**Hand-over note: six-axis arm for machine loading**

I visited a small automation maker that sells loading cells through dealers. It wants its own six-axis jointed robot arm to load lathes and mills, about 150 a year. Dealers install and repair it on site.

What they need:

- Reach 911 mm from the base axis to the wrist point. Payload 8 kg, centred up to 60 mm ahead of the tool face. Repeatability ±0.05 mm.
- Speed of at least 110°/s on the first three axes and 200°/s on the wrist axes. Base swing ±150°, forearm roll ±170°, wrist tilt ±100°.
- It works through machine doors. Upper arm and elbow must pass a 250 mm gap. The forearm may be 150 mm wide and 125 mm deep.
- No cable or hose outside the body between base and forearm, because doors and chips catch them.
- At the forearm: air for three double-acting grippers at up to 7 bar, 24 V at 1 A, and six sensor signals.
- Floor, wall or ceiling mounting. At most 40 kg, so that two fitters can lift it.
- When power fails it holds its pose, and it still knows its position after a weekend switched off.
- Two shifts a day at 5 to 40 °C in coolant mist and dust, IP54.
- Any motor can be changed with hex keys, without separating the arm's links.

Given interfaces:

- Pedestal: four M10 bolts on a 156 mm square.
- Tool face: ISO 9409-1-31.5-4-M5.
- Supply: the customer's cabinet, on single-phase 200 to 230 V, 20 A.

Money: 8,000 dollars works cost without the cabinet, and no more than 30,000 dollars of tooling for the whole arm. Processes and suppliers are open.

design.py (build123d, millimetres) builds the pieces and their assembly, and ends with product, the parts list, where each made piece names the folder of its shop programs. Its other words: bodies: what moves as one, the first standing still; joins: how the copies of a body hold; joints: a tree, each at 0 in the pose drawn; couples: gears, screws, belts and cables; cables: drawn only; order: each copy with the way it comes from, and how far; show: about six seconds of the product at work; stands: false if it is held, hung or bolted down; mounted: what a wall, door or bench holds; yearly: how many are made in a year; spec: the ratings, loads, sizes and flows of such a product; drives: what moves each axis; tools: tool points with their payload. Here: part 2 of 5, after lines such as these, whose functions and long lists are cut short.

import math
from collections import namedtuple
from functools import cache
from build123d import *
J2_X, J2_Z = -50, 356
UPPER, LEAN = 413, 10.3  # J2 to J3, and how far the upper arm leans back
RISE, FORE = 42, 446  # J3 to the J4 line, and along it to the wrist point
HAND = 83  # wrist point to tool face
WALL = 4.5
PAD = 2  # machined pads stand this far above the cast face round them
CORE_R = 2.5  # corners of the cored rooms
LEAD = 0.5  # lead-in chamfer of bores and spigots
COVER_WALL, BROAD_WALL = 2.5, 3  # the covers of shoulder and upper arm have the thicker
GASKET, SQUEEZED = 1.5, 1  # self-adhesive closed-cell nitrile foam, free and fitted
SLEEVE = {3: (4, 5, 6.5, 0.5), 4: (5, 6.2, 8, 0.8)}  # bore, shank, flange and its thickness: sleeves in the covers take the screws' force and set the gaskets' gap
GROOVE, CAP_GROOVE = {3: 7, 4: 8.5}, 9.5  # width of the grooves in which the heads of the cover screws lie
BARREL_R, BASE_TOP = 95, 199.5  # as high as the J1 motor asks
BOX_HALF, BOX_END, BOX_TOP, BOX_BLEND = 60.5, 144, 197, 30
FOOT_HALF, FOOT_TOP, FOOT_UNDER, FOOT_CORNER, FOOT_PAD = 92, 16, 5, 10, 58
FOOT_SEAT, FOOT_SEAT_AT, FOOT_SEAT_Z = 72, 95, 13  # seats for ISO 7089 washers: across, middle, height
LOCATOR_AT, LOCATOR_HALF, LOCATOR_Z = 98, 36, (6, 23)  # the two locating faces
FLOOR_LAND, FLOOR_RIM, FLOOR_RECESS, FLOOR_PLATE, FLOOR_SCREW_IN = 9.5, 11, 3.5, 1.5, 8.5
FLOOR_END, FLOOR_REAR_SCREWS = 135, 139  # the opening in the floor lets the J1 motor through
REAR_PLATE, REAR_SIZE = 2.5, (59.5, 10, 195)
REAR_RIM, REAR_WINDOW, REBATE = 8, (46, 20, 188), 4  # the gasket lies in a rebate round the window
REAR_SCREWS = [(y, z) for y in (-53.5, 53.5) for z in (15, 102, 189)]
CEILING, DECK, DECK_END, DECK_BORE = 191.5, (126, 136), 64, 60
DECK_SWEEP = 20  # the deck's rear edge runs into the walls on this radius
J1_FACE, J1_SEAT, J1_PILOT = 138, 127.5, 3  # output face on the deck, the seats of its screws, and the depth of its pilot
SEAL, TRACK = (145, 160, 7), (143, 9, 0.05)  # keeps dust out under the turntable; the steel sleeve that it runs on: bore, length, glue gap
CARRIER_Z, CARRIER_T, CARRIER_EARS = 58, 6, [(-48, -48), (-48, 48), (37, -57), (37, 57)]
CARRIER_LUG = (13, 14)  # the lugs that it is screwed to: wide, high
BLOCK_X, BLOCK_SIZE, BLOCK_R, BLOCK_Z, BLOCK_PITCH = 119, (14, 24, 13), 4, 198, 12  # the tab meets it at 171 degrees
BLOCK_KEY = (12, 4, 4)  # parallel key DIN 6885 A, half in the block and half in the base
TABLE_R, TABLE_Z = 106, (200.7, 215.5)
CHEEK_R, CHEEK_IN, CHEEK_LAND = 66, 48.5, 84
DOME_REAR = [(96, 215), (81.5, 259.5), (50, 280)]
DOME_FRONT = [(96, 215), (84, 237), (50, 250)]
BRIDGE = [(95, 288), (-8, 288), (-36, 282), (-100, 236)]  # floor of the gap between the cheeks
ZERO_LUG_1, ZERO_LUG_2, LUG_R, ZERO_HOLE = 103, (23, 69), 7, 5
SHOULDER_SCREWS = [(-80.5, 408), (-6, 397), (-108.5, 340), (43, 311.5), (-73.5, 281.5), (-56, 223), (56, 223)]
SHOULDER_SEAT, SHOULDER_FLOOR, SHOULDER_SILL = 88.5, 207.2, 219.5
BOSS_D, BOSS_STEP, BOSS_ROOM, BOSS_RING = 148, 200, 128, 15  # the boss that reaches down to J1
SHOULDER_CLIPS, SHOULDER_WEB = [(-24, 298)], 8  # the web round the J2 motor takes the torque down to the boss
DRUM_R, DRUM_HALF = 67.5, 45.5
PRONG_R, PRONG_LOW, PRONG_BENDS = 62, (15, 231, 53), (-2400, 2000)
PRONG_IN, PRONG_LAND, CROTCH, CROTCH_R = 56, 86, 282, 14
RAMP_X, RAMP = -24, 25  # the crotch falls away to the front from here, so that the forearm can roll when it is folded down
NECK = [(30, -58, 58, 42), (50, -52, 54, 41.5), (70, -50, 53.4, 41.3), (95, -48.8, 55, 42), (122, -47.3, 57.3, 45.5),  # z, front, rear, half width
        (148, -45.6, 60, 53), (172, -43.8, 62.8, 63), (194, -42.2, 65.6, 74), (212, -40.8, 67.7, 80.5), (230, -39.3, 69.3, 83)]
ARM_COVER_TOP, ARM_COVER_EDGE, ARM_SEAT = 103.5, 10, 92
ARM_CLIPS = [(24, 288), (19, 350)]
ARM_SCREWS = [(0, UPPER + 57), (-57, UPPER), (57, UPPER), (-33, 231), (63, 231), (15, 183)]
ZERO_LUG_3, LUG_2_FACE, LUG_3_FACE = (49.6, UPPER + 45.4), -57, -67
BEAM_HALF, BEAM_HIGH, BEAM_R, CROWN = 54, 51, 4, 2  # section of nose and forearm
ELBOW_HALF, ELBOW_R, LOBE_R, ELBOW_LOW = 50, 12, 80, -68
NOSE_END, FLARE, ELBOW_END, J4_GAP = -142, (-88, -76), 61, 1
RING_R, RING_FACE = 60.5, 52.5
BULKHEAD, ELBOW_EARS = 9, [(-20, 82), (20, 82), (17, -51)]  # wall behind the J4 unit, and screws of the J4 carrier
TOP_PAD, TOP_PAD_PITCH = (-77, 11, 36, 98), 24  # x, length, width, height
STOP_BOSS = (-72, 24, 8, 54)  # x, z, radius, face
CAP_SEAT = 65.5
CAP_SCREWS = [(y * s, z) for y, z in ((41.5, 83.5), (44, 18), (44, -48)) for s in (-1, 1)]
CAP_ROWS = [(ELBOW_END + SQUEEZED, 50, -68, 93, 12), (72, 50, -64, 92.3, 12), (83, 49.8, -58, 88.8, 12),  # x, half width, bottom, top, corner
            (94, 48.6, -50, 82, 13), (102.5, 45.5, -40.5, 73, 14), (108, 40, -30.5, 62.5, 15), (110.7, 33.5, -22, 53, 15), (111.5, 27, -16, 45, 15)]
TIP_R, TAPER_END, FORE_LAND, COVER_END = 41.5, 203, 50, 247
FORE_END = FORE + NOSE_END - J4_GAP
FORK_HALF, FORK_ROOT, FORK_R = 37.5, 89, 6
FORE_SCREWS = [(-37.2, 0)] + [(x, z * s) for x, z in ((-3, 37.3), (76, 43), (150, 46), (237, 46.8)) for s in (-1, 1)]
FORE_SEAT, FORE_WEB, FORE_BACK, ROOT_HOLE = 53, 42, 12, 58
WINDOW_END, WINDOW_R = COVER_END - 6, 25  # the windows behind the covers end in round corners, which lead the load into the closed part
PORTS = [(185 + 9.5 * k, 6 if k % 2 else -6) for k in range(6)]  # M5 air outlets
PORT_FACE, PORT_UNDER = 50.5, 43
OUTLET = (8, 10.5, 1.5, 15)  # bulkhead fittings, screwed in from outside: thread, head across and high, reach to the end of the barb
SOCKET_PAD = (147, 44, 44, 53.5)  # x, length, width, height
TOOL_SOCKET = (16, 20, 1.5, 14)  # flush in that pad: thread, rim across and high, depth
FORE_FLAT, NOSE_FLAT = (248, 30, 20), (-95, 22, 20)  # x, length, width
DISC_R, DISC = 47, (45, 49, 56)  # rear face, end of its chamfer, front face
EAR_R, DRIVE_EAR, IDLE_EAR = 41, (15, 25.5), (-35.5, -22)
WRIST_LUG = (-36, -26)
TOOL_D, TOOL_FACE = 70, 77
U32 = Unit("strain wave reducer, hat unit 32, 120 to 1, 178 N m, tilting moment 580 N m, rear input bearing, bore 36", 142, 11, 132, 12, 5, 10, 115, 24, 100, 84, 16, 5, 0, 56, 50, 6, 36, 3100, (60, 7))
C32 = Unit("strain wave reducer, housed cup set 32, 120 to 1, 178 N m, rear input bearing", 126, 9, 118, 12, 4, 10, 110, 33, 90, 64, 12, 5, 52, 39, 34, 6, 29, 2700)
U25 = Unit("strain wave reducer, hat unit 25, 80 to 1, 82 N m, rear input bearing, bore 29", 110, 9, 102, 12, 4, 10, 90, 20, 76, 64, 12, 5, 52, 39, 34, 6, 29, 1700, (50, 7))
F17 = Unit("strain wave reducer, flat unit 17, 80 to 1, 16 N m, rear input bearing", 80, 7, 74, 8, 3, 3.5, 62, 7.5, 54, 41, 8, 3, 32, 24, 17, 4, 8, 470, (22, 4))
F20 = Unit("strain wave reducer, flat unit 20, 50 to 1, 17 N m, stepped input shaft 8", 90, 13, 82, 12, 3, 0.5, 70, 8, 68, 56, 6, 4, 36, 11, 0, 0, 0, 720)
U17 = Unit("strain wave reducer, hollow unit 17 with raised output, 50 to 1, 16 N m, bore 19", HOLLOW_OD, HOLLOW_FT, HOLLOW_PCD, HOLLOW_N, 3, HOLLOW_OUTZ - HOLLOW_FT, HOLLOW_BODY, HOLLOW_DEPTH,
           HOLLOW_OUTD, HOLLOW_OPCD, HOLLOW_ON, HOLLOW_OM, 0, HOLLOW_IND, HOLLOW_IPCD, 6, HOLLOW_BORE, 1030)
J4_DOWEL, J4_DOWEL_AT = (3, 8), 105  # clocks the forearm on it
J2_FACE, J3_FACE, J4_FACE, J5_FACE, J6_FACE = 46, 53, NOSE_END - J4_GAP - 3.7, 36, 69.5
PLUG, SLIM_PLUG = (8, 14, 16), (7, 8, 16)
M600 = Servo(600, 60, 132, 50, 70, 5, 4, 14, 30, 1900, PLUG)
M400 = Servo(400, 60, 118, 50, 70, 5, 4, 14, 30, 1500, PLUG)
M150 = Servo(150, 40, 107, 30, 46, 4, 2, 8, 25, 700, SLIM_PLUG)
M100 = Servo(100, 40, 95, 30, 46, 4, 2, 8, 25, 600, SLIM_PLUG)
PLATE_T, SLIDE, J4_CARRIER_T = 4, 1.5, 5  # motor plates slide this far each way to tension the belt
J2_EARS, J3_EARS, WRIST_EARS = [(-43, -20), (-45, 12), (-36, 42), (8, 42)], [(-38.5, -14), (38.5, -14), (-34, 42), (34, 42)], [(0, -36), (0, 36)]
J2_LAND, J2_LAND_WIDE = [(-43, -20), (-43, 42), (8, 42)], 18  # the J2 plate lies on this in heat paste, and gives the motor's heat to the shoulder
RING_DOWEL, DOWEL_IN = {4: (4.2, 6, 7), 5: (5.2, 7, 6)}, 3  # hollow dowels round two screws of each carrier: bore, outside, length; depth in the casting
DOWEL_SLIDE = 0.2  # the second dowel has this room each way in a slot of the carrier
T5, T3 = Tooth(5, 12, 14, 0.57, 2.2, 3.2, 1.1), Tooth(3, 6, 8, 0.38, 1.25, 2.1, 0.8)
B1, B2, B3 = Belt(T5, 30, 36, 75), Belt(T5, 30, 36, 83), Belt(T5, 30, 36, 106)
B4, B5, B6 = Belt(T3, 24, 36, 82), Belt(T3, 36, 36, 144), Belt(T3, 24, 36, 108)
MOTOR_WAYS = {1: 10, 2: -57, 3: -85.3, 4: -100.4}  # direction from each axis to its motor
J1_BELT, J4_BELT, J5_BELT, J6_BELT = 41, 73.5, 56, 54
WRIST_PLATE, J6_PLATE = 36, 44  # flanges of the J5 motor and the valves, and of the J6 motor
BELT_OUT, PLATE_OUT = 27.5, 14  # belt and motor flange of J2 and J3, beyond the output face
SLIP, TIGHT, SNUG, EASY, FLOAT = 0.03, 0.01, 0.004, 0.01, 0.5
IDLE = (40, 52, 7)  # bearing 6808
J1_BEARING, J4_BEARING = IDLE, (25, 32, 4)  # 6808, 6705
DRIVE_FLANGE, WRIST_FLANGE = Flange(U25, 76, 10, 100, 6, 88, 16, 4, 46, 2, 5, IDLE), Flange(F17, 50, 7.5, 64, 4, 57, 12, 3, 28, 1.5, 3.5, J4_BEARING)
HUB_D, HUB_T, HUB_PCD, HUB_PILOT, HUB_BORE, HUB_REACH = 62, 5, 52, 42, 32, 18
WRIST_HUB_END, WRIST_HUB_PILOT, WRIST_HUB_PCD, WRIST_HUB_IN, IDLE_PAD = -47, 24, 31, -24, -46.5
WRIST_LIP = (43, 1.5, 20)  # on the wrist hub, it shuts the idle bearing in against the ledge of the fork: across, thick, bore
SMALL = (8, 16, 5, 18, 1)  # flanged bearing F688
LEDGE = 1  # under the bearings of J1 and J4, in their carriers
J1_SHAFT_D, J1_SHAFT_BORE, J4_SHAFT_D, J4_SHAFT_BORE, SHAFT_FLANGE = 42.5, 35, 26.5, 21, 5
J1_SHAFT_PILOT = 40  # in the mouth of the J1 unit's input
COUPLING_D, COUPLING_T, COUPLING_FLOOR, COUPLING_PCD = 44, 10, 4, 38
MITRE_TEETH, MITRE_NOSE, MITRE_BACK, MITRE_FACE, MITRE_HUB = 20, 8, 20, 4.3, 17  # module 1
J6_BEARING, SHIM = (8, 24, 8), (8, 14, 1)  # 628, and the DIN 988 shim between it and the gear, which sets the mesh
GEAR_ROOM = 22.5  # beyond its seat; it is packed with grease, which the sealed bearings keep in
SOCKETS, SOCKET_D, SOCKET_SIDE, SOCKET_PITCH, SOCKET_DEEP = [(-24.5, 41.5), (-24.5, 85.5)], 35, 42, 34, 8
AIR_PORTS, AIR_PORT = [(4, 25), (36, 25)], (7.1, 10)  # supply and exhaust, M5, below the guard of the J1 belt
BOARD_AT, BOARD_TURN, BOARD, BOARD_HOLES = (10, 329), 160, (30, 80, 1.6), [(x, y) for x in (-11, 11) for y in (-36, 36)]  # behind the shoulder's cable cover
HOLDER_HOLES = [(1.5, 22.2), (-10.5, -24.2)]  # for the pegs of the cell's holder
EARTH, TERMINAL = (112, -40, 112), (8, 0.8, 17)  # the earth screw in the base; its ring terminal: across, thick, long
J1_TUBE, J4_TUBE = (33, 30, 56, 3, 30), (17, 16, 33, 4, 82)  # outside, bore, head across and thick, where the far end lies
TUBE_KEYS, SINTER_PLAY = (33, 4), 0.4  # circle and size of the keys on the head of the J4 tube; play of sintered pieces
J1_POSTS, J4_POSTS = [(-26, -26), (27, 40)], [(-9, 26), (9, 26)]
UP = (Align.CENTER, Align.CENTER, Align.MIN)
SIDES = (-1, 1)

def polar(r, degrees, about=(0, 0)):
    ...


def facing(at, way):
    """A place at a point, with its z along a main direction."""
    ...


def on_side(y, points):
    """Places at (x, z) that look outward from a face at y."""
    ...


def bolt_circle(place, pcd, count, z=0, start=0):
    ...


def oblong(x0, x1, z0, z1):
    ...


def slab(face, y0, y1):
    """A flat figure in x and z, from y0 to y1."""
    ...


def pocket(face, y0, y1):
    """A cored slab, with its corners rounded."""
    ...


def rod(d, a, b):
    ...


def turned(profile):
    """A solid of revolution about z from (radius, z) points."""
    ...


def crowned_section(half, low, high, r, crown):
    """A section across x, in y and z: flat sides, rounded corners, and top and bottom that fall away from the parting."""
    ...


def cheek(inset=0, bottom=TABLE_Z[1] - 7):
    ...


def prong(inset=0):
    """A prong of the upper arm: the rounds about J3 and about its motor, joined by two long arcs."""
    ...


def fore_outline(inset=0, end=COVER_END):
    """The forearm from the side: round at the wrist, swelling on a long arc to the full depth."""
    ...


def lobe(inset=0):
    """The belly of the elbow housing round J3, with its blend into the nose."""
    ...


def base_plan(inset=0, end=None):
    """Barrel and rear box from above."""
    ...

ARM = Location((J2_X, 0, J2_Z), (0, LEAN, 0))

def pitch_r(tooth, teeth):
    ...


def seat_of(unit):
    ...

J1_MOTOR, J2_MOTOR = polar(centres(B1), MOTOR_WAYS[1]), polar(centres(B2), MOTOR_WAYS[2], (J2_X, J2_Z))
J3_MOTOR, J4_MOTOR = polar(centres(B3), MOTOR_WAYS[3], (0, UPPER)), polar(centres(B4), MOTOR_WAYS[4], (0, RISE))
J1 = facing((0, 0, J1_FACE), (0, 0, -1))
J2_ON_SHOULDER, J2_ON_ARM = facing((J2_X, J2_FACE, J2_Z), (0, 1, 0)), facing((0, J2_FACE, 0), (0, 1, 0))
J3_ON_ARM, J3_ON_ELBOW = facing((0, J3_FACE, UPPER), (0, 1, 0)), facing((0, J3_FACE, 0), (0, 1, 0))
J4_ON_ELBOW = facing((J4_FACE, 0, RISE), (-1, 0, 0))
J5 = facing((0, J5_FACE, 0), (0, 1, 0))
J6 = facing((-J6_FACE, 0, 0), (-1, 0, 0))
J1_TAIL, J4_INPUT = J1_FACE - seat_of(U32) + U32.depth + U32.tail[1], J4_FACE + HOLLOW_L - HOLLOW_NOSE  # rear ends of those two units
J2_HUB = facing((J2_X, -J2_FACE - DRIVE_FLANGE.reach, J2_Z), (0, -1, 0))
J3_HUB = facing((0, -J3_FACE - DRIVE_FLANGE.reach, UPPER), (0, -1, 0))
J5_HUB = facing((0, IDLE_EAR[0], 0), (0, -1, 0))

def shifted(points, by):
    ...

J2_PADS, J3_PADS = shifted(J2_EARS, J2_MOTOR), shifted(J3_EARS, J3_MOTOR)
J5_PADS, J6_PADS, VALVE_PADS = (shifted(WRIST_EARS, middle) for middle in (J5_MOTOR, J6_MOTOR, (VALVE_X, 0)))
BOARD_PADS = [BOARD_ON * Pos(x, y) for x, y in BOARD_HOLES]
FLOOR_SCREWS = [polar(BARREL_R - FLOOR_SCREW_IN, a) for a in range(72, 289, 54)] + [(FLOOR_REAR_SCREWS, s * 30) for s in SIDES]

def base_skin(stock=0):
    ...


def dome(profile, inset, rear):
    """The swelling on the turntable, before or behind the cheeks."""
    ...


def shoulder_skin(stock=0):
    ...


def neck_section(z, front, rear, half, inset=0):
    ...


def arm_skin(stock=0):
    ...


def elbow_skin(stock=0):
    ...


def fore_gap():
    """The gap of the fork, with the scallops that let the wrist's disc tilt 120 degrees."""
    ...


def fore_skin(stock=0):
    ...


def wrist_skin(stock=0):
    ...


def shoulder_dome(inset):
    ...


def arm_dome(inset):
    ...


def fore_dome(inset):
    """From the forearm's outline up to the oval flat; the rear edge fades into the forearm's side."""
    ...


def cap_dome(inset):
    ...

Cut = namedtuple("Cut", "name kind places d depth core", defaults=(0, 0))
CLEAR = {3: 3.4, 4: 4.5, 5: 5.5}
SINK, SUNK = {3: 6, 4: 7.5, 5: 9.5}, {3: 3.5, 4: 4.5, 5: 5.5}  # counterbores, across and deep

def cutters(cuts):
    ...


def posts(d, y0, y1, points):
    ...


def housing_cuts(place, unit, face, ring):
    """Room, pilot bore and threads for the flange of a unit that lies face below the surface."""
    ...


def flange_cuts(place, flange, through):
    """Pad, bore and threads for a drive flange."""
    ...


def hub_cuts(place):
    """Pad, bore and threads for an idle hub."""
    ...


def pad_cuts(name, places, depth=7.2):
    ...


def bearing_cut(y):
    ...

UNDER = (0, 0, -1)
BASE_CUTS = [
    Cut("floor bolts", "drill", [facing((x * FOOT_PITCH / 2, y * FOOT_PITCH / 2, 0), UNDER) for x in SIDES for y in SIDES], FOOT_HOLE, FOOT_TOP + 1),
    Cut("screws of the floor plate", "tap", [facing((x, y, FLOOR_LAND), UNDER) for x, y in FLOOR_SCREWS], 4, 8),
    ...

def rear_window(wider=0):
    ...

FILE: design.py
@cache
def base_room(stock=0):
    # Inside and underside of the base
    rim = FLOOR_LAND + 7
    with BuildPart() as room:
        extrude(Pos(0, 0, rim) * base_plan(WALL, BOX_END - REAR_RIM), CEILING - rim)
        fillet(room.edges().filter_by(Axis.Z).group_by(Axis.X)[-1], CORE_R + 0.5)
        fillet([e for face in room.faces().filter_by(Axis.Z) for e in face.edges()], CORE_R)
        with BuildSketch(Plane.XY.offset(DECK[0])):  # deck
            add(base_plan())
            with PolarLocations(71, 3, start_angle=108, angular_range=216):
                Circle(11, mode=Mode.SUBTRACT)
        extrude(amount=DECK[1] - DECK[0], mode=Mode.SUBTRACT)
        fillet([e for face in room.faces().filter_by(Axis.Z) if DECK[0] - 1 < face.center().Z < DECK[1] + 1 for e in face.outer_wire().edges()], CORE_R)
        with BuildSketch(Plane.XY.offset(DECK[0] - 2 * CORE_R)) as opening:  # it is open behind for the motor
            add(base_plan(WALL, BOX_END - REAR_RIM))
            split(bisect_by=Plane.YZ.offset(DECK_END))
            fillet(opening.vertices().group_by(Axis.X)[-1], CORE_R + 0.5)
            fillet(opening.vertices().group_by(Axis.X)[0], DECK_SWEEP)
        extrude(amount=DECK[1] - DECK[0] + 4 * CORE_R)
        add(rod(U32.out_d + 10, (0, 0, DECK[1] - 1), (0, 0, J1_FACE + J1_PILOT)), mode=Mode.SUBTRACT)
        add([rod(DECK_BORE, (0, 0, DECK[0] - 1), (0, 0, J1_FACE + J1_PILOT + 1)), rod(SEAL[1] - 6, (0, 0, CEILING - 1), (0, 0, BASE_TOP + 25))])
        for x, y in CARRIER_EARS:  # lugs for the J1 carrier
            with BuildSketch(Plane.XY.offset(CARRIER_Z + PAD)):
                SlotCenterPoint(Vector(x, y) * 1.2, (x, y), CARRIER_LUG[0])
            extrude(amount=CARRIER_LUG[1], mode=Mode.SUBTRACT)
        add([rod(11, (x, y, CARRIER_Z - stock), (x, y, CARRIER_Z + PAD + 1)) for x, y in CARRIER_EARS], mode=Mode.SUBTRACT)
        add([rod(10, (BOX_END - 13, y, z), (BOX_END, y, z)) for y, z in REAR_SCREWS], mode=Mode.SUBTRACT)
        with BuildSketch(Plane.YZ.offset(EARTH[0] - PAD)):  # lug for the earth screw
            SlotCenterPoint((EARTH[1] - 9, EARTH[2]), EARTH[1:], 11)
        extrude(amount=-11, mode=Mode.SUBTRACT)
        add(rod(9, Vector(EARTH) - (PAD + 1, 0, 0), Vector(EARTH) + (stock, 0, 0)), mode=Mode.SUBTRACT)
        extrude(Pos(0, 0, -1) * base_plan(FLOOR_RIM, FLOOR_END), rim + 2)
        extrude(Plane.YZ.offset(BOX_END - REAR_RIM - 1) * Face(rear_window()), 35, dir=(1, 0, 0))
        add([rod(10 if x < BARREL_R else 9, (x, y, -2), (x, y, rim + (5 if x < BARREL_R else 3))) for x, y in FLOOR_SCREWS], mode=Mode.SUBTRACT)
        extrude(Pos(0, 0, -25) * base_plan(FLOOR_RECESS + stock, BOX_END + 10), FLOOR_LAND + 25 - stock)
        with BuildSketch(Plane.XY.offset(-25)):  # relief between the corner pads
            Rectangle(2 * FOOT_PAD, 2 * LOCATOR_AT + 20)
            Rectangle(2 * LOCATOR_AT + 20, 2 * FOOT_PAD)
        extrude(amount=FOOT_UNDER + 25)
    return room.part


def key_shape():
    with BuildPart() as key:
        with BuildSketch():
            SlotOverall(*BLOCK_KEY[:2])
        extrude(amount=BLOCK_KEY[2] / 2, both=True)
    return key.part


@cache
def make_base():
    with BuildPart() as base:
        add(base_skin())
        add(base_room(), mode=Mode.SUBTRACT)
        with Locations((0, 0, FOOT_SEAT_Z)):
            with GridLocations(2 * FOOT_SEAT_AT, 2 * FOOT_SEAT_AT, 2, 2):
                Cylinder(FOOT_SEAT / 2, 8, align=UP, mode=Mode.SUBTRACT)
        extrude(Plane.YZ.offset(BOX_END - SQUEEZED) * Face(rear_window(REBATE)), 2, dir=(1, 0, 0), mode=Mode.SUBTRACT)
        add([*cutters(BASE_CUTS), Pos(BLOCK_X, 0, BLOCK_Z) * key_shape()], mode=Mode.SUBTRACT)
    return base.part


# ---------------------------------------------------------------- shoulder
J1_FLANGE_SEAT = J1 * Pos(0, 0, seat_of(U32))
SHOULDER_CUTS = [
    Cut("pilot of the J1 unit", "seat", [J1_FLANGE_SEAT], U32.body, BOSS_RING + 1, U32.body - 4),
    Cut("screws of the J1 unit", "tap", bolt_circle(J1_FLANGE_SEAT, U32.pcd, U32.n), U32.m, 10.5),
    Cut("zero hole of J1", "ream", [facing((ZERO_LUG_1, 0, TABLE_Z[0] + 1), UNDER)], ZERO_HOLE, TABLE_Z[1] - TABLE_Z[0] + 3),
    *flange_cuts(J2_ON_SHOULDER, DRIVE_FLANGE, 8.5), *hub_cuts(J2_HUB),
    Cut("screws of the J2 motor plate", "tap", on_side(J2_FACE + PLATE_OUT, J2_PADS), 4, 7.2), *pad_cuts("cable clip", on_side(-J2_FACE - PLATE_OUT, SHOULDER_CLIPS)),
    Cut("pads of the battery board", "pad", BOARD_PADS, 8), Cut("screws of the battery board", "tap", BOARD_PADS, 3, 6),
    Cut("zero hole of J2", "ream", [ARM * on_side(LUG_2_FACE, [ZERO_LUG_2])[0]], ZERO_HOLE, -LUG_2_FACE - CHEEK_IN + 1),
    Cut("screws of the covers", "tap", on_side(CHEEK_LAND, SHOULDER_SCREWS) + on_side(-CHEEK_LAND, SHOULDER_SCREWS), 4, 9)]


def motor_window(at, y0, y1, plugs, wide=2 * PLUG[0] + 6):
    """The opening through which a 60 mm motor and its plugs go in."""
    with BuildSketch() as window:
        with Locations(at):
            RectangleRounded(M400.side + 5, M400.side + 5, 4)
        with Locations((at[0] + plugs[0] * M400.side / 2, at[1] + plugs[1] * M400.side / 2)):
            RectangleRounded(wide, 2 * PLUG[0] + 6, 3)
    return slab(window.sketch, y0, y1)


def web_pads(y_in, face, centre, stock, plates, clips):
    """What stands on the two webs of a fork: pads for drive flange, idle hub, motor plate and clips."""
    pad, plate = face + DRIVE_FLANGE.reach + stock, face + PLATE_OUT + stock
    return [*posts(DRIVE_FLANGE.d, y_in, pad, [centre]), *posts(HUB_D, -y_in, -pad, [centre]), *posts(10, y_in, plate, plates), *posts(10, -y_in, -plate, clips)]

@cache
def shoulder_room(stock=0):
    # Pockets behind the covers, and the tunnel between them for the J2 motor
    web, seat = CHEEK_IN + WALL + 1, J1_FLANGE_SEAT.position.Z
    roof = Face(Wire.make_polygon([(x, z - WALL - 0.8) for x, z in BRIDGE] + [(BRIDGE[-1][0], 100), (BRIDGE[0][0], 100)]))
    with BuildPart() as room:
        add(slab(Face(cheek(WALL, SHOULDER_FLOOR)) & roof, -web - 1, web - SHOULDER_WEB))
        for s in SIDES:
            add(pocket(Face(cheek(WALL, SHOULDER_FLOOR)), s * web, s * (CHEEK_LAND - WALL)))
            add(slab(Face(cheek(WALL - 0.1, SHOULDER_SILL)), s * (CHEEK_LAND - WALL - 1), s * (CHEEK_LAND + 45)))
        add([dome(DOME_REAR, WALL, True), dome(DOME_FRONT, WALL, False)])
        add(slab(Face(oblong(-TABLE_R, TABLE_R, TABLE_Z[0], J2_Z)(0)), web - SHOULDER_WEB, web), mode=Mode.SUBTRACT)
        with BuildSketch(mode=Mode.PRIVATE) as land:
            for a, b in zip(J2_LAND, J2_LAND[1:]):
                SlotCenterPoint((Vector(a) + Vector(b)) / 2 + Vector(J2_MOTOR), Vector(b) + Vector(J2_MOTOR), J2_LAND_WIDE)
        add(slab(land.sketch, web - 1, J2_FACE + PLATE_OUT + stock), mode=Mode.SUBTRACT)
        add(motor_window(J2_MOTOR, web - SHOULDER_WEB - 1, J2_FACE + PLATE_OUT + stock + 1, (-1, 0)))
        add(turned([(0, seat - 25), (U32.body / 2 - 2, seat - 25), (U32.body / 2 - 2, seat + BOSS_RING), (BOSS_ROOM / 2, seat + BOSS_RING),
                    (BOSS_ROOM / 2, SHOULDER_FLOOR + 3), (0, SHOULDER_FLOOR + 3)]))
        add(web_pads(CHEEK_IN, J2_FACE, (J2_X, J2_Z), stock, [], SHOULDER_CLIPS), mode=Mode.SUBTRACT)
        add([pad * rod(8, (0, 0, CHEEK_IN - J2_FACE - PLATE_OUT), (0, 0, stock)) for pad in BOARD_PADS], mode=Mode.SUBTRACT)
        for s in SIDES:
            add(posts(10, s * (CHEEK_LAND - 13), s * (CHEEK_LAND + 50), SHOULDER_SCREWS), mode=Mode.SUBTRACT)
        add(posts(DRIVE_FLANGE.spigot - 4, CHEEK_IN - 1, web + 8, [(J2_X, J2_Z)]) + posts(HUB_PILOT - 4, 1 - CHEEK_IN, -web - 8, [(J2_X, J2_Z)]))
    return room.part


@cache
def make_shoulder():
    with BuildPart() as shoulder:
        add(shoulder_skin())
        add(shoulder_room(), mode=Mode.SUBTRACT)
        add(cutters(SHOULDER_CUTS), mode=Mode.SUBTRACT)
    return shoulder.part


# ---------------------------------------------------------------- upper arm
SEAT_RING = 10  # thickness of the rings that the J2 and J3 units are screwed to
ARM_CUTS = [
    *housing_cuts(J2_ON_ARM, C32, DRUM_HALF - J2_FACE, SEAT_RING), bearing_cut(-DRUM_HALF),
    *flange_cuts(J3_ON_ARM, DRIVE_FLANGE, 8.5), *hub_cuts(J3_HUB),
    *pad_cuts("J3 motor plate", on_side(J3_FACE + PLATE_OUT, J3_PADS)), *pad_cuts("cable clips", on_side(-J3_FACE - PLATE_OUT, ARM_CLIPS)),
    Cut("zero hole of J2", "ream", on_side(-DRUM_HALF, [ZERO_LUG_2]), ZERO_HOLE, 5),
    Cut("zero hole of J3", "ream", on_side(LUG_3_FACE, [ZERO_LUG_3]), ZERO_HOLE, -LUG_3_FACE - PRONG_IN + 1),
    Cut("screws of the covers", "tap", on_side(PRONG_LAND, ARM_SCREWS) + on_side(-PRONG_LAND, ARM_SCREWS), 4, 11)]


def bearing_boss(face, wall_in):
    """The boss round an idle bearing, and the hole that is cored through it."""
    return rod(IDLE[1] + 10, (0, wall_in - 1, 0), (0, face + IDLE[2] + 3.5, 0)), rod(IDLE[1] - 5, (0, face - 25, 0), (0, face + IDLE[2] + 5, 0))


@cache
def arm_room(stock=0):
    # Drum, neck, motor room and the pockets of the prongs
    web, seat = PRONG_IN + WALL + 1, J2_FACE + seat_of(C32)
    boss, hole = bearing_boss(-DRUM_HALF, WALL - DRUM_HALF)
    low, roof = PRONG_LOW[1] - 6, CROTCH - WALL - 0.8
    knee = RAMP_X + (WALL + 0.5) * (1 - math.sin(math.radians(RAMP))) / math.cos(math.radians(RAMP))
    below = Face(Wire.make_polygon([(knee - (roof - low) * math.tan(math.radians(RAMP)), low), (100, low), (100, roof), (knee, roof)]))
    with BuildPart() as room:
        add(Solid.make_loft([neck_section(*row, WALL + (1.2 if 140 < row[0] < 200 else 0)) for row in NECK]))
        add(rod(2 * DRUM_R, (0, seat - SEAT_RING, 0), (0, DRUM_HALF + 1, 0)), mode=Mode.SUBTRACT)
        add(pocket(Face(Wire.make_circle(DRUM_R - WALL)), WALL - DRUM_HALF, seat - SEAT_RING))
        add(turned([(0, seat - SEAT_RING - 1), (C32.body / 2 - 2, seat - SEAT_RING - 1), (C32.body / 2 - 2, seat + 1.5), (C32.od / 2 - 1.5, seat + 1.5),
                    (C32.od / 2 - 1.5, DRUM_HALF + 25), (0, DRUM_HALF + 25)]).rotate(Axis.X, -90))
        add([boss, *posts(12, -DRUM_HALF, 9 - DRUM_HALF, [ZERO_LUG_2])], mode=Mode.SUBTRACT)
        add(hole)
        add(slab(Face(prong(WALL - 1)) & below, -PRONG_IN + 12, PRONG_IN - 12))
        add(slab(Face(prong(WALL - 0.5)) & below, -web - 1, web - WALL))
        for s in SIDES:
            add(pocket(Face(prong(WALL)), s * web, s * (PRONG_LAND + 25)))
        add(motor_window(J3_MOTOR, web - WALL - 1, web + 1, (0, -1), 2 * PLUG[1] + 9))
        for x, z in J3_PADS[:2]:  # brackets of the lower pads
            with Locations((x + math.copysign(6, x), web - 2, z)):
                Box(23, 7, 12, mode=Mode.SUBTRACT)
        add(web_pads(PRONG_IN, J3_FACE, (0, UPPER), stock, J3_PADS, ARM_CLIPS), mode=Mode.SUBTRACT)
        for s in SIDES:
            add(posts(10, s * (PRONG_LAND - 16), s * (PRONG_LAND + 30), ARM_SCREWS), mode=Mode.SUBTRACT)
        add(posts(DRIVE_FLANGE.spigot - 4, PRONG_IN - 1, web + 8, [(0, UPPER)]) + posts(HUB_PILOT - 4, 1 - PRONG_IN, -web - 8, [(0, UPPER)]))
    return room.part


@cache
def make_upper_arm():
    with BuildPart() as arm:
        add(arm_skin())
        add(arm_room(), mode=Mode.SUBTRACT)
        add(cutters(ARM_CUTS), mode=Mode.SUBTRACT)
    return arm.part


# ---------------------------------------------------------------- elbow housing
REAR = (1, 0, 0)
J3_ZERO = ZERO_LUG_3[0], ZERO_LUG_3[1] - UPPER  # it meets the lug when the forearm is square to the upper arm
TOP_HOLES = [Pos(TOP_PAD[0], s * TOP_PAD_PITCH / 2, TOP_PAD[3]) for s in SIDES]
ELBOW_CUTS = [
    *housing_cuts(J3_ON_ELBOW, U25, RING_FACE - J3_FACE, SEAT_RING), bearing_cut(-RING_FACE),
    *housing_cuts(J4_ON_ELBOW, U17, J4_FACE - NOSE_END, BULKHEAD),
    Cut("hole in the side boss", "drill", on_side(STOP_BOSS[3], [STOP_BOSS[:2]]), 3, 4),
    Cut("zero hole of J3", "ream", on_side(-ELBOW_HALF, [J3_ZERO]), ZERO_HOLE, 5),
    Cut("screws of the cap", "tap", [facing((ELBOW_END, y, z), REAR) for y, z in CAP_SCREWS], 4, 9),
    Cut("screws of the J4 carrier", "tap", [facing((ELBOW_END, y, z), REAR) for y, z in ELBOW_EARS], 4, 12.5),
    Cut("dowels of the J4 carrier", "ream", [facing((ELBOW_END, y, z), REAR) for y, z in ELBOW_EARS[::2]], RING_DOWEL[4][1], DOWEL_IN),
    Cut("threads for the user's gear", "tap", TOP_HOLES, 4, 6)]


@cache
def elbow_room():
    # Inside of the elbow housing, open to the rear
    seat3, seat4, half = J3_FACE + seat_of(U25), J4_FACE - seat_of(U17), ELBOW_HALF - WALL
    boss, hole = bearing_boss(-RING_FACE, -half)
    with BuildPart() as room:
        with BuildSketch(Plane.YZ.offset(seat4 + BULKHEAD)):
            with Locations((0, RISE)):
                RectangleRounded(2 * half + 1, 2 * (BEAM_HIGH - WALL) + 2, ELBOW_R - WALL)
        extrude(amount=ELBOW_END + 25 - seat4 - BULKHEAD)
        fillet(room.edges().group_by(Axis.X)[0], CORE_R)
        with BuildPart() as belly:
            add(slab(Face(lobe(WALL)), -half, half))
            fillet([e for e in belly.edges() if abs(e.center().Y) > half - 0.1 and e.center().Z < RISE - BEAM_HIGH], ELBOW_R - 2 - WALL)
        with BuildPart() as nose:
            with BuildSketch(Plane.YZ.offset(NOSE_END + WALL)):
                with Locations((0, RISE)):
                    RectangleRounded(2 * (BEAM_HALF - WALL), 2 * (BEAM_HIGH - WALL) + 1, 4)
            extrude(amount=seat4 - NOSE_END - WALL - PAD)
            fillet([e for face in nose.faces().filter_by(Axis.X) for e in face.edges()], CORE_R)
        add(rod(U17.od, (seat4 - 1.5, 0, RISE), (seat4 + 1, 0, RISE)), mode=Mode.SUBTRACT)
        add([rod(U17.od - 3, (NOSE_END - 25, 0, RISE), (seat4 - 1.5, 0, RISE)), rod(U17.body - 4, (seat4 - 3, 0, RISE), (seat4 + BULKHEAD + 1, 0, RISE))])
        add([rod(2 * RING_R - 1, (0, seat3 - SEAT_RING, 0), (0, ELBOW_HALF, 0)), boss], mode=Mode.SUBTRACT)
        add(turned([(0, seat3 - SEAT_RING - 1), (U25.body / 2 - 2, seat3 - SEAT_RING - 1), (U25.body / 2 - 2, seat3 + 1.5), (U25.od / 2 - 1.5, seat3 + 1.5),
                    (U25.od / 2 - 1.5, RING_FACE + 25), (0, RING_FACE + 25)]).rotate(Axis.X, -90))
        add(hole)
        with BuildSketch(Plane.YZ.offset(ELBOW_END - 14)):  # bosses for cap and carrier
            with Locations(*CAP_SCREWS):
                Circle(5.5)
            for y, z in ELBOW_EARS:
                SlotCenterPoint((y, z + math.copysign(10, z)), (y, z), 10)
        extrude(amount=45, mode=Mode.SUBTRACT)
        add(posts(12, -ELBOW_HALF, 9 - ELBOW_HALF, [J3_ZERO]), mode=Mode.SUBTRACT)
        add([rod(10, p.position, p.position - Vector(0, 0, 11.5)) for p in TOP_HOLES], mode=Mode.SUBTRACT)
    return room.part


def under_flat(x, length, width, z):
    """A shallow milled flat in an underside."""
    with BuildPart() as flat:
        with BuildSketch(Plane.XY.offset(z)):
            with Locations((x, 0)):
                RectangleRounded(length, width, 5)
        extrude(amount=-5)
    return flat.part


UNDER_FACE = -BEAM_HIGH - 0.4  # floor of the flats, from the J4 line


@cache
def make_elbow_housing():
    with BuildPart() as elbow:
        add(elbow_skin())
        add(elbow_room(), mode=Mode.SUBTRACT)
        add(under_flat(*NOSE_FLAT, RISE + UNDER_FACE), mode=Mode.SUBTRACT)
        add(cutters(ELBOW_CUTS), mode=Mode.SUBTRACT)
    return elbow.part


# ---------------------------------------------------------------- forearm
J4_WALL, J4_HOLE = 6, 31  # under the heads of the J4 screws, and the hole between them
J4_PAD, HEAD_ROOM = facing((J4_FACE + FORE, 0, 0), REAR), J4_TUBE[3] + SINTER_PLAY / 2
FORE_CUTS = [
    Cut("pilot of the J4 output", "seat", [facing((FORE_END, 0, 0), REAR)], U17.out_d + SLIP, FORE_END - J4_FACE - FORE, J4_HOLE - 4),
    Cut("way for the harness", "recess", [J4_PAD], J4_HOLE, FORE_BACK - 2, J4_HOLE - 4),
    Cut("room for the head of the cable tube", "recess", [J4_PAD], J4_TUBE[2] + SINTER_PLAY, HEAD_ROOM, J4_HOLE),
    Cut("pockets for its keys", "recess", bolt_circle(J4_PAD, TUBE_KEYS[0], 2, start=15), TUBE_KEYS[1], HEAD_ROOM),
    Cut("J4 screws", "drill", bolt_circle(J4_PAD, U17.out_pcd, U17.out_n), CLEAR[3], J4_WALL + 3),
    Cut("J4 dowel", "ream", bolt_circle(J4_PAD, U17.out_pcd, 1, start=J4_DOWEL_AT), J4_DOWEL[0], J4_WALL + 2),
    Cut("room for the J5 flange", "recess", on_side(FORE_LAND, [(0, 0)]), WRIST_FLANGE.d + 2, FORE_LAND - J5_FACE - WRIST_FLANGE.reach, WRIST_FLANGE.spigot - 4),
    *flange_cuts(J5, WRIST_FLANGE, 7)[1:],
    Cut("room for the J6 pulley", "recess", on_side(-FORE_LAND, [(0, 0)]), WRIST_FLANGE.d + 2, FORE_LAND + IDLE_PAD, IDLE[1] - 5),
    Cut("seat of the idle bearing", "seat", on_side(IDLE_PAD, [(0, 0)]), IDLE[1] - TIGHT, IDLE[2], IDLE[1] - 5),
    *pad_cuts("J5 motor plate", on_side(WRIST_PLATE, J5_PADS)), *pad_cuts("J6 motor plate", on_side(-J6_PLATE, J6_PADS)),
    *pad_cuts("valve plate", on_side(-WRIST_PLATE, VALVE_PADS)),
    Cut("screws of the covers", "tap", on_side(FORE_LAND, FORE_SCREWS) + on_side(-FORE_LAND, FORE_SCREWS), 3, 6.5),
    Cut("seats of the air outlets", "recess", [Pos(x, y, BEAM_HIGH + CROWN) for x, y in PORTS], OUTLET[1] + 0.5, BEAM_HIGH + CROWN - PORT_FACE),
    Cut("air outlets", "tap", [Pos(x, y, PORT_FACE) for x, y in PORTS], OUTLET[0], PORT_FACE - PORT_UNDER + 1.5),
    Cut("seat of the tool socket", "recess", [Pos(SOCKET_PAD[0], 0, SOCKET_PAD[3])], TOOL_SOCKET[1] + 0.5, TOOL_SOCKET[2]),
    Cut("tool socket", "tap", [Pos(SOCKET_PAD[0], 0, SOCKET_PAD[3] - TOOL_SOCKET[2])], TOOL_SOCKET[0], 9)]


@cache
def fore_room(stock=0):
    # Inside of the forearm: motor room, belt ways in both prongs, and the driver's hole in the root of the fork
    front, back, wall = FORK_ROOT + WALL + 0.5, FORE_END - FORE_BACK - 1, WALL - 0.7
    inside = Face(fore_outline(wall, back))
    with BuildPart() as room:
        add(pocket(inside & Face(oblong(front, 400, -60, 60)(0)), WALL - BEAM_HALF, BEAM_HALF - WALL))
        for s in SIDES:  # ribs under the ends of the lands, and round the corners of the windows
            add(slab(Face(oblong(WINDOW_END - WINDOW_R, COVER_END + 3, -BEAM_HIGH, BEAM_HIGH)(0)), s * (FORE_LAND - WALL), s * BEAM_HALF), mode=Mode.SUBTRACT)
        with BuildSketch(mode=Mode.PRIVATE) as belt_way:
            add(Face(fore_outline(wall + 0.1, WINDOW_END)) & Face(oblong(FORK_ROOT - 22, 400, -60, 60)(0)))
            fillet(belt_way.vertices().group_by(Axis.X)[-1], WINDOW_R)
            with Locations((FORK_ROOT / 2, 0)):
                Rectangle(FORK_ROOT, 34)
        for s, pad in ((1, J5_FACE + WRIST_FLANGE.reach), (-1, -IDLE_PAD)):
            add(pocket(belt_way.sketch, s * FORE_WEB, s * (BEAM_HALF + 25)))
            add(posts(WRIST_FLANGE.d - 2, s * FORE_WEB - s, s * (pad + 1.5), [(0, 0)]), mode=Mode.SUBTRACT)
            add(posts(WRIST_FLANGE.d - 2, s * (pad + 1.5), s * (BEAM_HALF + 25), [(0, 0)]))
            add(posts(8.4, s * (FORE_LAND - 11), s * (BEAM_HALF + 30), FORE_SCREWS[3:]), mode=Mode.SUBTRACT)
        add(posts(WRIST_FLANGE.spigot - 4, FORK_HALF - 1, FORE_LAND, [(0, 0)]) + posts(IDLE[1] - 5, 1 - FORK_HALF, -FORE_LAND, [(0, 0)]))
        for s, y, pads in ((1, WRIST_PLATE, J5_PADS), (-1, J6_PLATE, J6_PADS), (-1, WRIST_PLATE, VALVE_PADS)):  # lugs for the motor plates
            with BuildSketch(mode=Mode.PRIVATE) as lugs:
                for x, z in pads:
                    SlotCenterPoint((x, z * 1.25), (x, z), 11)
            add(slab(lugs.sketch, s * (y - 12), s * (y - PAD)), mode=Mode.SUBTRACT)
            add(posts(10, s * (y - PAD - 1), s * (y + stock), pads), mode=Mode.SUBTRACT)
        with BuildSketch(Plane.XY.offset(PORT_UNDER)):  # thicker wall at the air outlets
            with Locations(((PORTS[0][0] + PORTS[-1][0]) / 2, 0)):
                RectangleRounded(PORTS[-1][0] - PORTS[0][0] + 16, 28, 5)
        extrude(amount=10, mode=Mode.SUBTRACT)
        add([rod(ROOT_HOLE, (FORK_ROOT - 2, 0, 0), (front + 1, 0, 0)), rod(J4_HOLE - 4, (back - 1, 0, 0), (FORE_END + 25, 0, 0))])
    return room.part


@cache
def make_forearm():
    with BuildPart() as forearm:
        add(fore_skin())
        add(fore_gap(), mode=Mode.SUBTRACT)
        add(fore_room(), mode=Mode.SUBTRACT)
        add(under_flat(*FORE_FLAT, UNDER_FACE), mode=Mode.SUBTRACT)
        add(cutters(FORE_CUTS), mode=Mode.SUBTRACT)
        seat = J4_FACE + FORE - J4_WALL  # faced from behind, for the heads of the J4 screws
        add(rod(U17.out_pcd + 8, (seat - 4, 0, 0), (seat, 0, 0)), mode=Mode.SUBTRACT)
    return forearm.part


# ---------------------------------------------------------------- wrist housing
J5_SEAT, J6_SEAT = J5 * Pos(0, 0, seat_of(F17)), J6 * Pos(0, 0, seat_of(F20))
WRIST_CUTS = [
    Cut("room for the J5 unit's flange", "recess", [J5 * Pos(0, 0, -F17.lift)], F17.od + 3, F17.ft),
    Cut("pilot of the J5 unit", "seat", [J5_SEAT], F17.body, F17.depth + 0.5),
    Cut("room for its tail", "recess", [J5_SEAT * Pos(0, 0, -F17.depth - 0.5)], F17.tail[0] + 1, F17.tail[1]),
    Cut("screws of the J5 unit", "tap", bolt_circle(J5_SEAT, F17.pcd, F17.n), 3, DRIVE_EAR[1] - DRIVE_EAR[0] + 1),
    Cut("pilot of the J6 unit", "seat", [J6_SEAT], F20.body, F20.depth + 0.5),
    Cut("seat of the J6 bearing", "seat", [J6_SEAT * Pos(0, 0, -F20.depth - 0.5)], J6_BEARING[1] + EASY, DISC[2] - F20.depth - 0.5 - MITRE_BACK - SHIM[2] + FLOAT),
    Cut("room for the J6 gear", "recess", [facing((FLOAT - MITRE_BACK - SHIM[2], 0, 0), (-1, 0, 0))], GEAR_ROOM, MITRE_BACK - 2),
    Cut("screws of the J6 unit", "tap", bolt_circle(J6_SEAT, F20.pcd, F20.n), 3, DISC[2] - DISC[0] - 1),
    Cut("hole in the lug", "drill", on_side(IDLE_EAR[0] + PAD, [WRIST_LUG]), ZERO_HOLE, 5),
    Cut("pad of the wrist hub", "pad", [J5_HUB], IDLE[0] + 4),
    Cut("pilot of the wrist hub", "seat", [J5_HUB], WRIST_HUB_PILOT, -IDLE_EAR[0] - 3),
    Cut("screws of the wrist hub", "tap", bolt_circle(J5_HUB, WRIST_HUB_PCD, 4, start=45), 3, 9)]


@cache
def make_wrist_housing():
    with BuildPart() as wrist:
        add(wrist_skin())
        add(cutters(WRIST_CUTS), mode=Mode.SUBTRACT)
    return wrist.part


# ---------------------------------------------------------------- covers and gaskets
def to_edge(outline, point):
    """The direction from a point to the nearest edge."""
    edge = outline.closest_points(Vertex(*point, 0))[0]
    return math.degrees(math.atan2(edge.Y - point[1], edge.X - point[0]))


def side_spots(land, outline, points):
    """Places of screws on a cover's joint face, each with its x toward the nearest edge."""
    return [place * Rot(0, 0, -to_edge(outline, point)) for place, point in zip(on_side(land + SQUEEZED, points), points)]


def groove(d, z, corner):
    """The groove in which a screw's head lies, open toward the edge, or both ways at a corner."""
    with BuildPart() as slot:
        with BuildSketch(Plane.XY.offset(z)):
            if corner:
                with Locations((20 * math.sqrt(2), 0)):
                    RectangleRounded(40 + d, 40 + d, d / 2, rotation=45)
            else:
                SlotCenterPoint((10, 0), (0, 0), d)
        extrude(amount=70)
    return slot.part


def shell(body, wall, spots, seat, m, head, corners=()):
    with BuildPart() as hollow:
        add(body(wall))
        add([spot * groove(head + 4, -1, k in corners) for k, spot in enumerate(spots)], mode=Mode.SUBTRACT)
    with BuildPart() as cover:
        add(body(0))
        add(hollow.part, mode=Mode.SUBTRACT)
        add([spot * groove(head, seat - SLEEVE[m][3], k in corners) for k, spot in enumerate(spots)], mode=Mode.SUBTRACT)
        add([spot * rod(SLEEVE[m][1], (0, 0, -1), (0, 0, seat + 1)) for spot in spots], mode=Mode.SUBTRACT)
    return cover.part


def other_hand(part):
    with BuildPart() as cover:
        add(part.mirror(Plane.XZ))
    return cover.part


def cap_outline(inset=0):
    _, half, low, high, r = CAP_ROWS[0]
    return crowned_section(half - inset, low + 1.5 + inset, high - inset, r - inset, CROWN).outer_wire()


@cache
def make_shoulder_drive_cover():
    # The two lowest screws lie in notches at the corners
    spots = side_spots(CHEEK_LAND, cheek(), SHOULDER_SCREWS[:-2])
    corners = [place * Rot(0, 0, way) for place, way in zip(on_side(CHEEK_LAND + SQUEEZED, SHOULDER_SCREWS[-2:]), (135, 45))]
    return shell(shoulder_dome, BROAD_WALL, spots + corners, SHOULDER_SEAT - CHEEK_LAND - SQUEEZED, 4, GROOVE[4], (len(spots), len(spots) + 1))


def make_shoulder_cable_cover():
    return other_hand(make_shoulder_drive_cover())


@cache
def make_arm_drive_cover():
    return shell(arm_dome, BROAD_WALL, side_spots(PRONG_LAND, prong(), ARM_SCREWS), ARM_SEAT - PRONG_LAND - SQUEEZED, 4, GROOVE[4])


def make_arm_cable_cover():
    return other_hand(make_arm_drive_cover())


def make_forearm_cover():
    return shell(fore_dome, COVER_WALL, side_spots(FORE_LAND, fore_outline(), FORE_SCREWS), FORE_SEAT - FORE_LAND - SQUEEZED, 3, GROOVE[3])


def make_elbow_cap():
    ways = (135, 45, 180, 0, 225, 315)
    spots = [facing((ELBOW_END + SQUEEZED, y, z), REAR) * Rot(0, 0, way) for (y, z), way in zip(CAP_SCREWS, ways)]
    return shell(cap_dome, COVER_WALL, spots, CAP_SEAT - ELBOW_END - SQUEEZED, 4, CAP_GROOVE, [k for k, way in enumerate(ways) if way % 90])


def gasket(outline, width, screws, m):
    """A frame that passes inside the screws, with a notch for the sleeve round each."""
    notch = SLEEVE[m][1] + SINTER_PLAY
    with BuildPart() as sheet:
        with BuildSketch():
            add(Face(outline(width)))
            with Locations(*screws):
                Circle(notch / 2 + 2.5, mode=Mode.SUBTRACT)
        window = extrude(amount=GASKET, dir=(0, 0, 1), mode=Mode.PRIVATE)
        extrude(Face(outline(0.4)), GASKET, dir=(0, 0, 1))
        add([window, *[Pos(*point) * Rot(0, 0, to_edge(outline(0), point)) * groove(notch, -1, False) for point in screws]], mode=Mode.SUBTRACT)
    return sheet.part


def make_shoulder_gasket():
    return gasket(lambda inset: cheek(inset, TABLE_Z[1] - 0.5 + inset), WALL - 0.2, SHOULDER_SCREWS, 4)


def make_arm_gasket():
    return gasket(prong, WALL, ARM_SCREWS, 4)


def make_forearm_gasket():
    return gasket(lambda inset: fore_outline(inset + 0.2, COVER_END - 0.3 - 1.4 * inset), WALL - 0.7, FORE_SCREWS, 3)


def make_cap_gasket():
    return gasket(cap_outline, WALL, CAP_SCREWS, 4)


def make_rear_gasket():
    with BuildPart() as sheet:
        extrude(Face(rear_window(REBATE - 0.2), [rear_window(0.2)]), GASKET, dir=(0, 0, 1))
    return sheet.part


# ---------------------------------------------------------------- plates
SOCKET_HOLES = [(y + a * SOCKET_PITCH / 2, z + b * SOCKET_PITCH / 2) for y, z in SOCKETS for a in SIDES for b in SIDES]
CLINCHED = [(AIR_PORT[0], AIR_PORTS)]

def make_floor_plate():
    # Closes the base from below; it is bedded in liquid sealant, which isn't drawn
    with BuildPart() as plate:
        extrude(base_plan(FLOOR_RECESS + 0.8, BOX_END - 1), FLOOR_PLATE)
        with Locations(*FLOOR_SCREWS):
            Hole(CLEAR[4] / 2)
    return plate.part


def make_rear_plate():
    half, low, high = REAR_SIZE
    with BuildPart() as plate:
        with BuildSketch():
            with Locations((0, (low + high) / 2)):
                RectangleRounded(2 * half, high - low, 2)
        extrude(amount=REAR_PLATE)
        for d, points in ((CLEAR[4], REAR_SCREWS), (SOCKET_D + 0.4, SOCKETS), (CLEAR[3], SOCKET_HOLES), *CLINCHED):
            with Locations(*points):
                Hole(d / 2)
    return plate.part


def motor_holes(motor):
    return [polar(motor.pcd / 2, 45 + 360 * k / motor.screws) for k in range(motor.screws)]


def plate_holes(motor):
    return [(-x, y) for x, y in motor_holes(motor)]


def rounded_plate(corners, margin):
    """An outline that keeps a margin round its corner points."""
    with BuildSketch() as outline:
        add(Face(Wire.make_polygon(corners)))
        offset(amount=margin)
        inside = [v for v in outline.vertices() if min(math.dist((v.X, v.Y), c) for c in corners) > margin + 0.01]
        if inside:
            fillet(inside, 8)
    return outline.sketch


def motor_plate(motor, ears, corners, way):
    # Seen from the belt, along which the slots lie
    with BuildPart() as plate:
        with BuildSketch():
            add(rounded_plate([(x, -z) for x, z in corners], motor.m + 1.5))
            Circle(motor.pilot / 2 + 0.1, mode=Mode.SUBTRACT)
            with Locations(*plate_holes(motor)):
                Circle(CLEAR[motor.m] / 2, mode=Mode.SUBTRACT)
            with Locations(*[(x, -z) for x, z in ears]):
                SlotCenterToCenter(2 * SLIDE, CLEAR[4], rotation=-way, mode=Mode.SUBTRACT)
        extrude(amount=PLATE_T)
    return plate.part


def make_j2_motor_plate():
    return motor_plate(M600, J2_EARS, [(-45, -21), (-45, 44), (9, 44), (25, 25), (25, -25), (-25, -25)], MOTOR_WAYS[2])


def make_j3_motor_plate():
    return motor_plate(M400, J3_EARS, [J3_EARS[0], (-32, 4), *J3_EARS[2:], (32, 4), J3_EARS[1], (25, -25), (-25, -25)], MOTOR_WAYS[3])


def make_wrist_motor_plate():
    return motor_plate(M100, WRIST_EARS, [(0, WRIST_EARS[0][1] - SLIDE), (-16, -17), (-16, 17), (0, WRIST_EARS[1][1] + SLIDE), (16, 17), (16, -17)], 0)


# A carrier holds the far bearing of a hollow shaft, and its motor in slots; two hollow dowels place it, one in a hole and one in a slot
Carrier = namedtuple("Carrier", "corners margin thick ears m axis bearing motor at way posts dowels dowel_deep")
J1_CARRIER = Carrier([CARRIER_EARS[0], (0, -28), CARRIER_EARS[2], (56, -7), (128, -7), (128, 43), (56, 43), CARRIER_EARS[3], (0, 28), CARRIER_EARS[1], (-28, 0)],
                     6, CARRIER_T, CARRIER_EARS, 5, (0, 0), J1_BEARING, M600, J1_MOTOR, MOTOR_WAYS[1], [(x, -y) for x, y in J1_POSTS], CARRIER_EARS[1:3], RING_DOWEL[5][2] - DOWEL_IN + 0.5)
J4_CARRIER = Carrier([ELBOW_EARS[0], (-15, 58), (-15, 8), (-30.5, -18), (-30.5, -52.5), (2, -52.5), ELBOW_EARS[2], (15, 58), ELBOW_EARS[1]],
                     5.5, J4_CARRIER_T, ELBOW_EARS, 4, (0, RISE), J4_BEARING, M150, J4_MOTOR, MOTOR_WAYS[4], shifted(J4_POSTS, (0, RISE)), ELBOW_EARS[::2], J4_CARRIER_T + 1)


def carrier_cuts(c):
    return [Cut("the bearing seat", "seat", [Pos(*c.axis, c.thick)], c.bearing[1] + EASY, c.thick - LEDGE, c.bearing[1] - 2 * LEDGE),
            Cut("the dowel hole", "ream", [Pos(*c.dowels[0], c.thick)], RING_DOWEL[c.m][1], c.dowel_deep),
            Cut("screws of the steady", "tap", [Pos(x, y, c.thick) for x, y in c.posts], 4, c.thick + 1)]


def dowel_slot(c, inset=0):
    """The slot of the second dowel points to the first, so that it only keeps the carrier from turning."""
    (x0, y0), (x1, y1) = c.dowels
    with BuildSketch() as slot:
        with Locations((x1, y1)):
            SlotCenterToCenter(2 * DOWEL_SLIDE, RING_DOWEL[c.m][1] + SLIP - 2 * inset, rotation=math.degrees(math.atan2(y1 - y0, x1 - x0)))
    return Pos(0, 0, c.thick - c.dowel_deep) * slot.face()


def carrier(c):
    with BuildPart() as plate:
        with BuildSketch():
            add(rounded_plate(c.corners, c.margin))
            with Locations(c.at):
                SlotCenterToCenter(2 * SLIDE, c.motor.pilot + 0.1, rotation=c.way, mode=Mode.SUBTRACT)
            with Locations(*shifted(plate_holes(c.motor), c.at)):
                SlotCenterToCenter(2 * SLIDE, CLEAR[c.motor.m], rotation=c.way, mode=Mode.SUBTRACT)
        extrude(amount=c.thick)
        with Locations(*c.ears):
            Hole(CLEAR[c.m] / 2)
        with Locations(c.axis):
            Hole(c.bearing[1] / 2 - LEDGE)
        add(cutters(carrier_cuts(c)), mode=Mode.SUBTRACT)
        extrude(dowel_slot(c), c.dowel_deep, mode=Mode.SUBTRACT)
    return plate.part


def make_j1_carrier():
    return carrier(J1_CARRIER)


def make_j4_carrier():
    return carrier(J4_CARRIER)


def make_stop_block():
    with BuildPart() as block:
        with BuildSketch():
            RectangleRounded(*BLOCK_SIZE[:2], BLOCK_R)
        extrude(amount=BLOCK_SIZE[2])
        with Locations(*[(0, s * BLOCK_PITCH / 2, BLOCK_SIZE[2]) for s in SIDES]):
            CounterBoreHole(CLEAR[5] / 2, SINK[5] / 2, SUNK[5])
        add(key_shape(), mode=Mode.SUBTRACT)
    return block.part


def make_battery_board():
    # Holds the cell that backs up the encoders
    with BuildPart() as board:
        Box(*BOARD, align=UP)
        with Locations(*BOARD_HOLES):
            Hole(1.6)
        with Locations(*HOLDER_HOLES):
            Hole(1.3)
    return board.part


# ---------------------------------------------------------------- turned pieces, all but the tool flange
# outside and inside are (radius, z) from the low end to the high; holes are rings of (circle, count, first angle, screw, z of the head's seat)
Round = namedtuple("Round", "outside inside holes flats", defaults=((),))


def spigot(d, z0, z1):
    """A pilot with its lead-in at z0."""
    r = (d - SLIP) / 2
    return [(r - LEAD, z0), (r, z0 + LEAD), (r, z1)]


def journal(bearing, slides=False):
    return (bearing[0] + (-EASY if slides else SNUG if bearing[0] < 10 else TIGHT)) / 2


def pulley_end(bearing, z0, z1):
    """The end of a shaft beyond its bearing, eased for a pulley or gear."""
    r, lead = (bearing[0] - SLIP) / 2, math.copysign(LEAD, z1 - z0)
    return [(journal(bearing), z0), (r, z0 + lead), (r, z1 - lead), (r - LEAD, z1)]


def bearing_low(f):
    """Where the bearing of a pulley lies in its drive flange."""
    return f.reach + f.thick - FLOAT - f.bearing[2]


def flange_round(f):
    top, seat, floor = f.reach + f.thick, (f.bearing[1] + EASY) / 2, bearing_low(f) - FLOAT
    return Round([*spigot(f.unit.pilot, -f.pilot_deep, 0), *spigot(f.spigot, 0, f.reach), (f.d / 2, f.reach), (f.d / 2, top)],
                 [(f.bore / 2, -f.pilot_deep), (f.bore / 2, floor), (seat, floor), (seat, top - 0.3), (seat + 0.3, top)],
                 [(f.unit.out_pcd, f.unit.out_n, 0, f.unit.out_m, top - f.sunk), (f.pcd, f.n, 15, f.m, top)])


def tip_r(tooth, teeth):
    return pitch_r(tooth, teeth) - tooth.inside


def pulley_round(f, belt, out, screw):
    """Its neck carries a bearing against a shoulder, which takes the belt's pull off the wave generator."""
    unit, r, ring = f.unit, journal(f.bearing), bearing_low(f)
    low, top, seat, bore = out - belt.tooth.face / 2, out + belt.tooth.face / 2, screw - 6, unit.bore / 2 - 1.5
    recess, tip, shoulder = unit.in_pcd / 2 + 3.5, tip_r(belt.tooth, belt.large), ring + f.bearing[2]
    return Round([*spigot(unit.bore, -2, 0), (r - 0.3, 0), (r - 0.3, ring - 1), (r, ring), (r, shoulder), (r + 1, shoulder), (r + 1, low), (tip, low), (tip, top)],
                 [(bore, -2), (bore, seat), (recess, seat), (recess, top)], [(unit.in_pcd, unit.in_n, 0, 3, seat)])


J1_SHAFT_END, J1_COLLAR = J1_FACE - J1_BELT + T5.face / 2, J1_FACE - CARRIER_Z + CARRIER_T - LEDGE - FLOAT - J1_BEARING[2]
J4_SHAFT_START = J4_INPUT + COUPLING_T
J4_SHAFT_END, J4_COLLAR = J4_BELT - J4_SHAFT_START + T3.face / 2, ELBOW_END + LEDGE + FLOAT - J4_SHAFT_START
CROSS_END, CROSS_COLLAR = J6_BELT + T3.face / 2, -WRIST_HUB_IN - SMALL[4]
WRIST_HUB_T, WRIST_HUB_REACH = IDLE_EAR[0] - WRIST_HUB_END, WRIST_HUB_IN - IDLE_EAR[0]
TOOL_T, TOOL_TOP = TOOL_FACE - J6_FACE, HAND - J6_FACE
DRIVE_FLANGE_ROUND, WRIST_FLANGE_ROUND = flange_round(DRIVE_FLANGE), flange_round(WRIST_FLANGE)
HUB_PULLEY, WRIST_PULLEY = pulley_round(DRIVE_FLANGE, B2, BELT_OUT, 30), pulley_round(WRIST_FLANGE, B5, J5_BELT - J5_FACE, 25)
IDLE_R, IDLE_STEP = journal(IDLE, slides=True), IDLE[2] + FLOAT - HUB_REACH
IDLE_HUB = Round([(IDLE_R - LEAD, -HUB_REACH), (IDLE_R, LEAD - HUB_REACH), (IDLE_R, IDLE_STEP), *spigot(HUB_PILOT, IDLE_STEP, 0), (HUB_D / 2, 0), (HUB_D / 2, HUB_T)],
                 [(HUB_BORE / 2 + 1, -HUB_REACH), (HUB_BORE / 2, 1 - HUB_REACH), (HUB_BORE / 2, HUB_T - 3), (HUB_BORE / 2 + 3, HUB_T)], [(HUB_PCD, 4, 45, 4, HUB_T)])
WRIST_LIP_TOP = WRIST_HUB_T + WRIST_LIP[1]
WRIST_HUB = Round([*spigot(WRIST_HUB_PILOT, -WRIST_HUB_REACH, 0), (IDLE_R - LEAD, 0), (IDLE_R, LEAD), (IDLE_R, WRIST_HUB_T), (WRIST_LIP[0] / 2, WRIST_HUB_T), (WRIST_LIP[0] / 2, WRIST_LIP_TOP)],
                  [((SMALL[1] + EASY) / 2 + lead, z) for lead, z in ((0.3, -WRIST_HUB_REACH), (0, 0.3 - WRIST_HUB_REACH), (0, WRIST_HUB_T - 0.3), (0.3, WRIST_HUB_T))]
                  + [(WRIST_LIP[2] / 2, WRIST_HUB_T), (WRIST_LIP[2] / 2, WRIST_LIP_TOP)],
                  [(WRIST_HUB_PCD, 4, 45, 3, WRIST_HUB_T - SUNK[3])])
J1_SHAFT = Round([*spigot(J1_SHAFT_PILOT, -2, 0), (U32.in_d / 2, 0), (U32.in_d / 2, SHAFT_FLANGE), (J1_SHAFT_D / 2, SHAFT_FLANGE), (J1_SHAFT_D / 2, J1_COLLAR),
                  (journal(J1_BEARING), J1_COLLAR), *pulley_end(J1_BEARING, J1_COLLAR + J1_BEARING[2] + 1, J1_SHAFT_END)],
                 [(J1_SHAFT_BORE / 2, -2), (J1_SHAFT_BORE / 2, J1_SHAFT_END)], [(U32.in_pcd, U32.in_n, 0, 3, SHAFT_FLANGE)],
                 [(J1_BEARING[0] / 2, J1_SHAFT_END - 13, J1_SHAFT_END)])
J4_COUPLING = Round([(COUPLING_D / 2, -2), (COUPLING_D / 2, COUPLING_T)],
                    [((U17.in_d + SLIP) / 2 + LEAD, -2), ((U17.in_d + SLIP) / 2, LEAD - 2), ((U17.in_d + SLIP) / 2, 0), (U17.bore / 2, 0), (U17.bore / 2, COUPLING_FLOOR),
                     (U17.in_d / 2, COUPLING_FLOOR), (U17.in_d / 2, COUPLING_T)], [(U17.in_pcd, U17.in_n, 0, 3, COUPLING_FLOOR)])
COUPLING_CUTS = [Cut("screws of the J4 shaft", "tap", bolt_circle(Pos(0, 0, COUPLING_T), COUPLING_PCD, 4, start=45), 3, 6.5)]
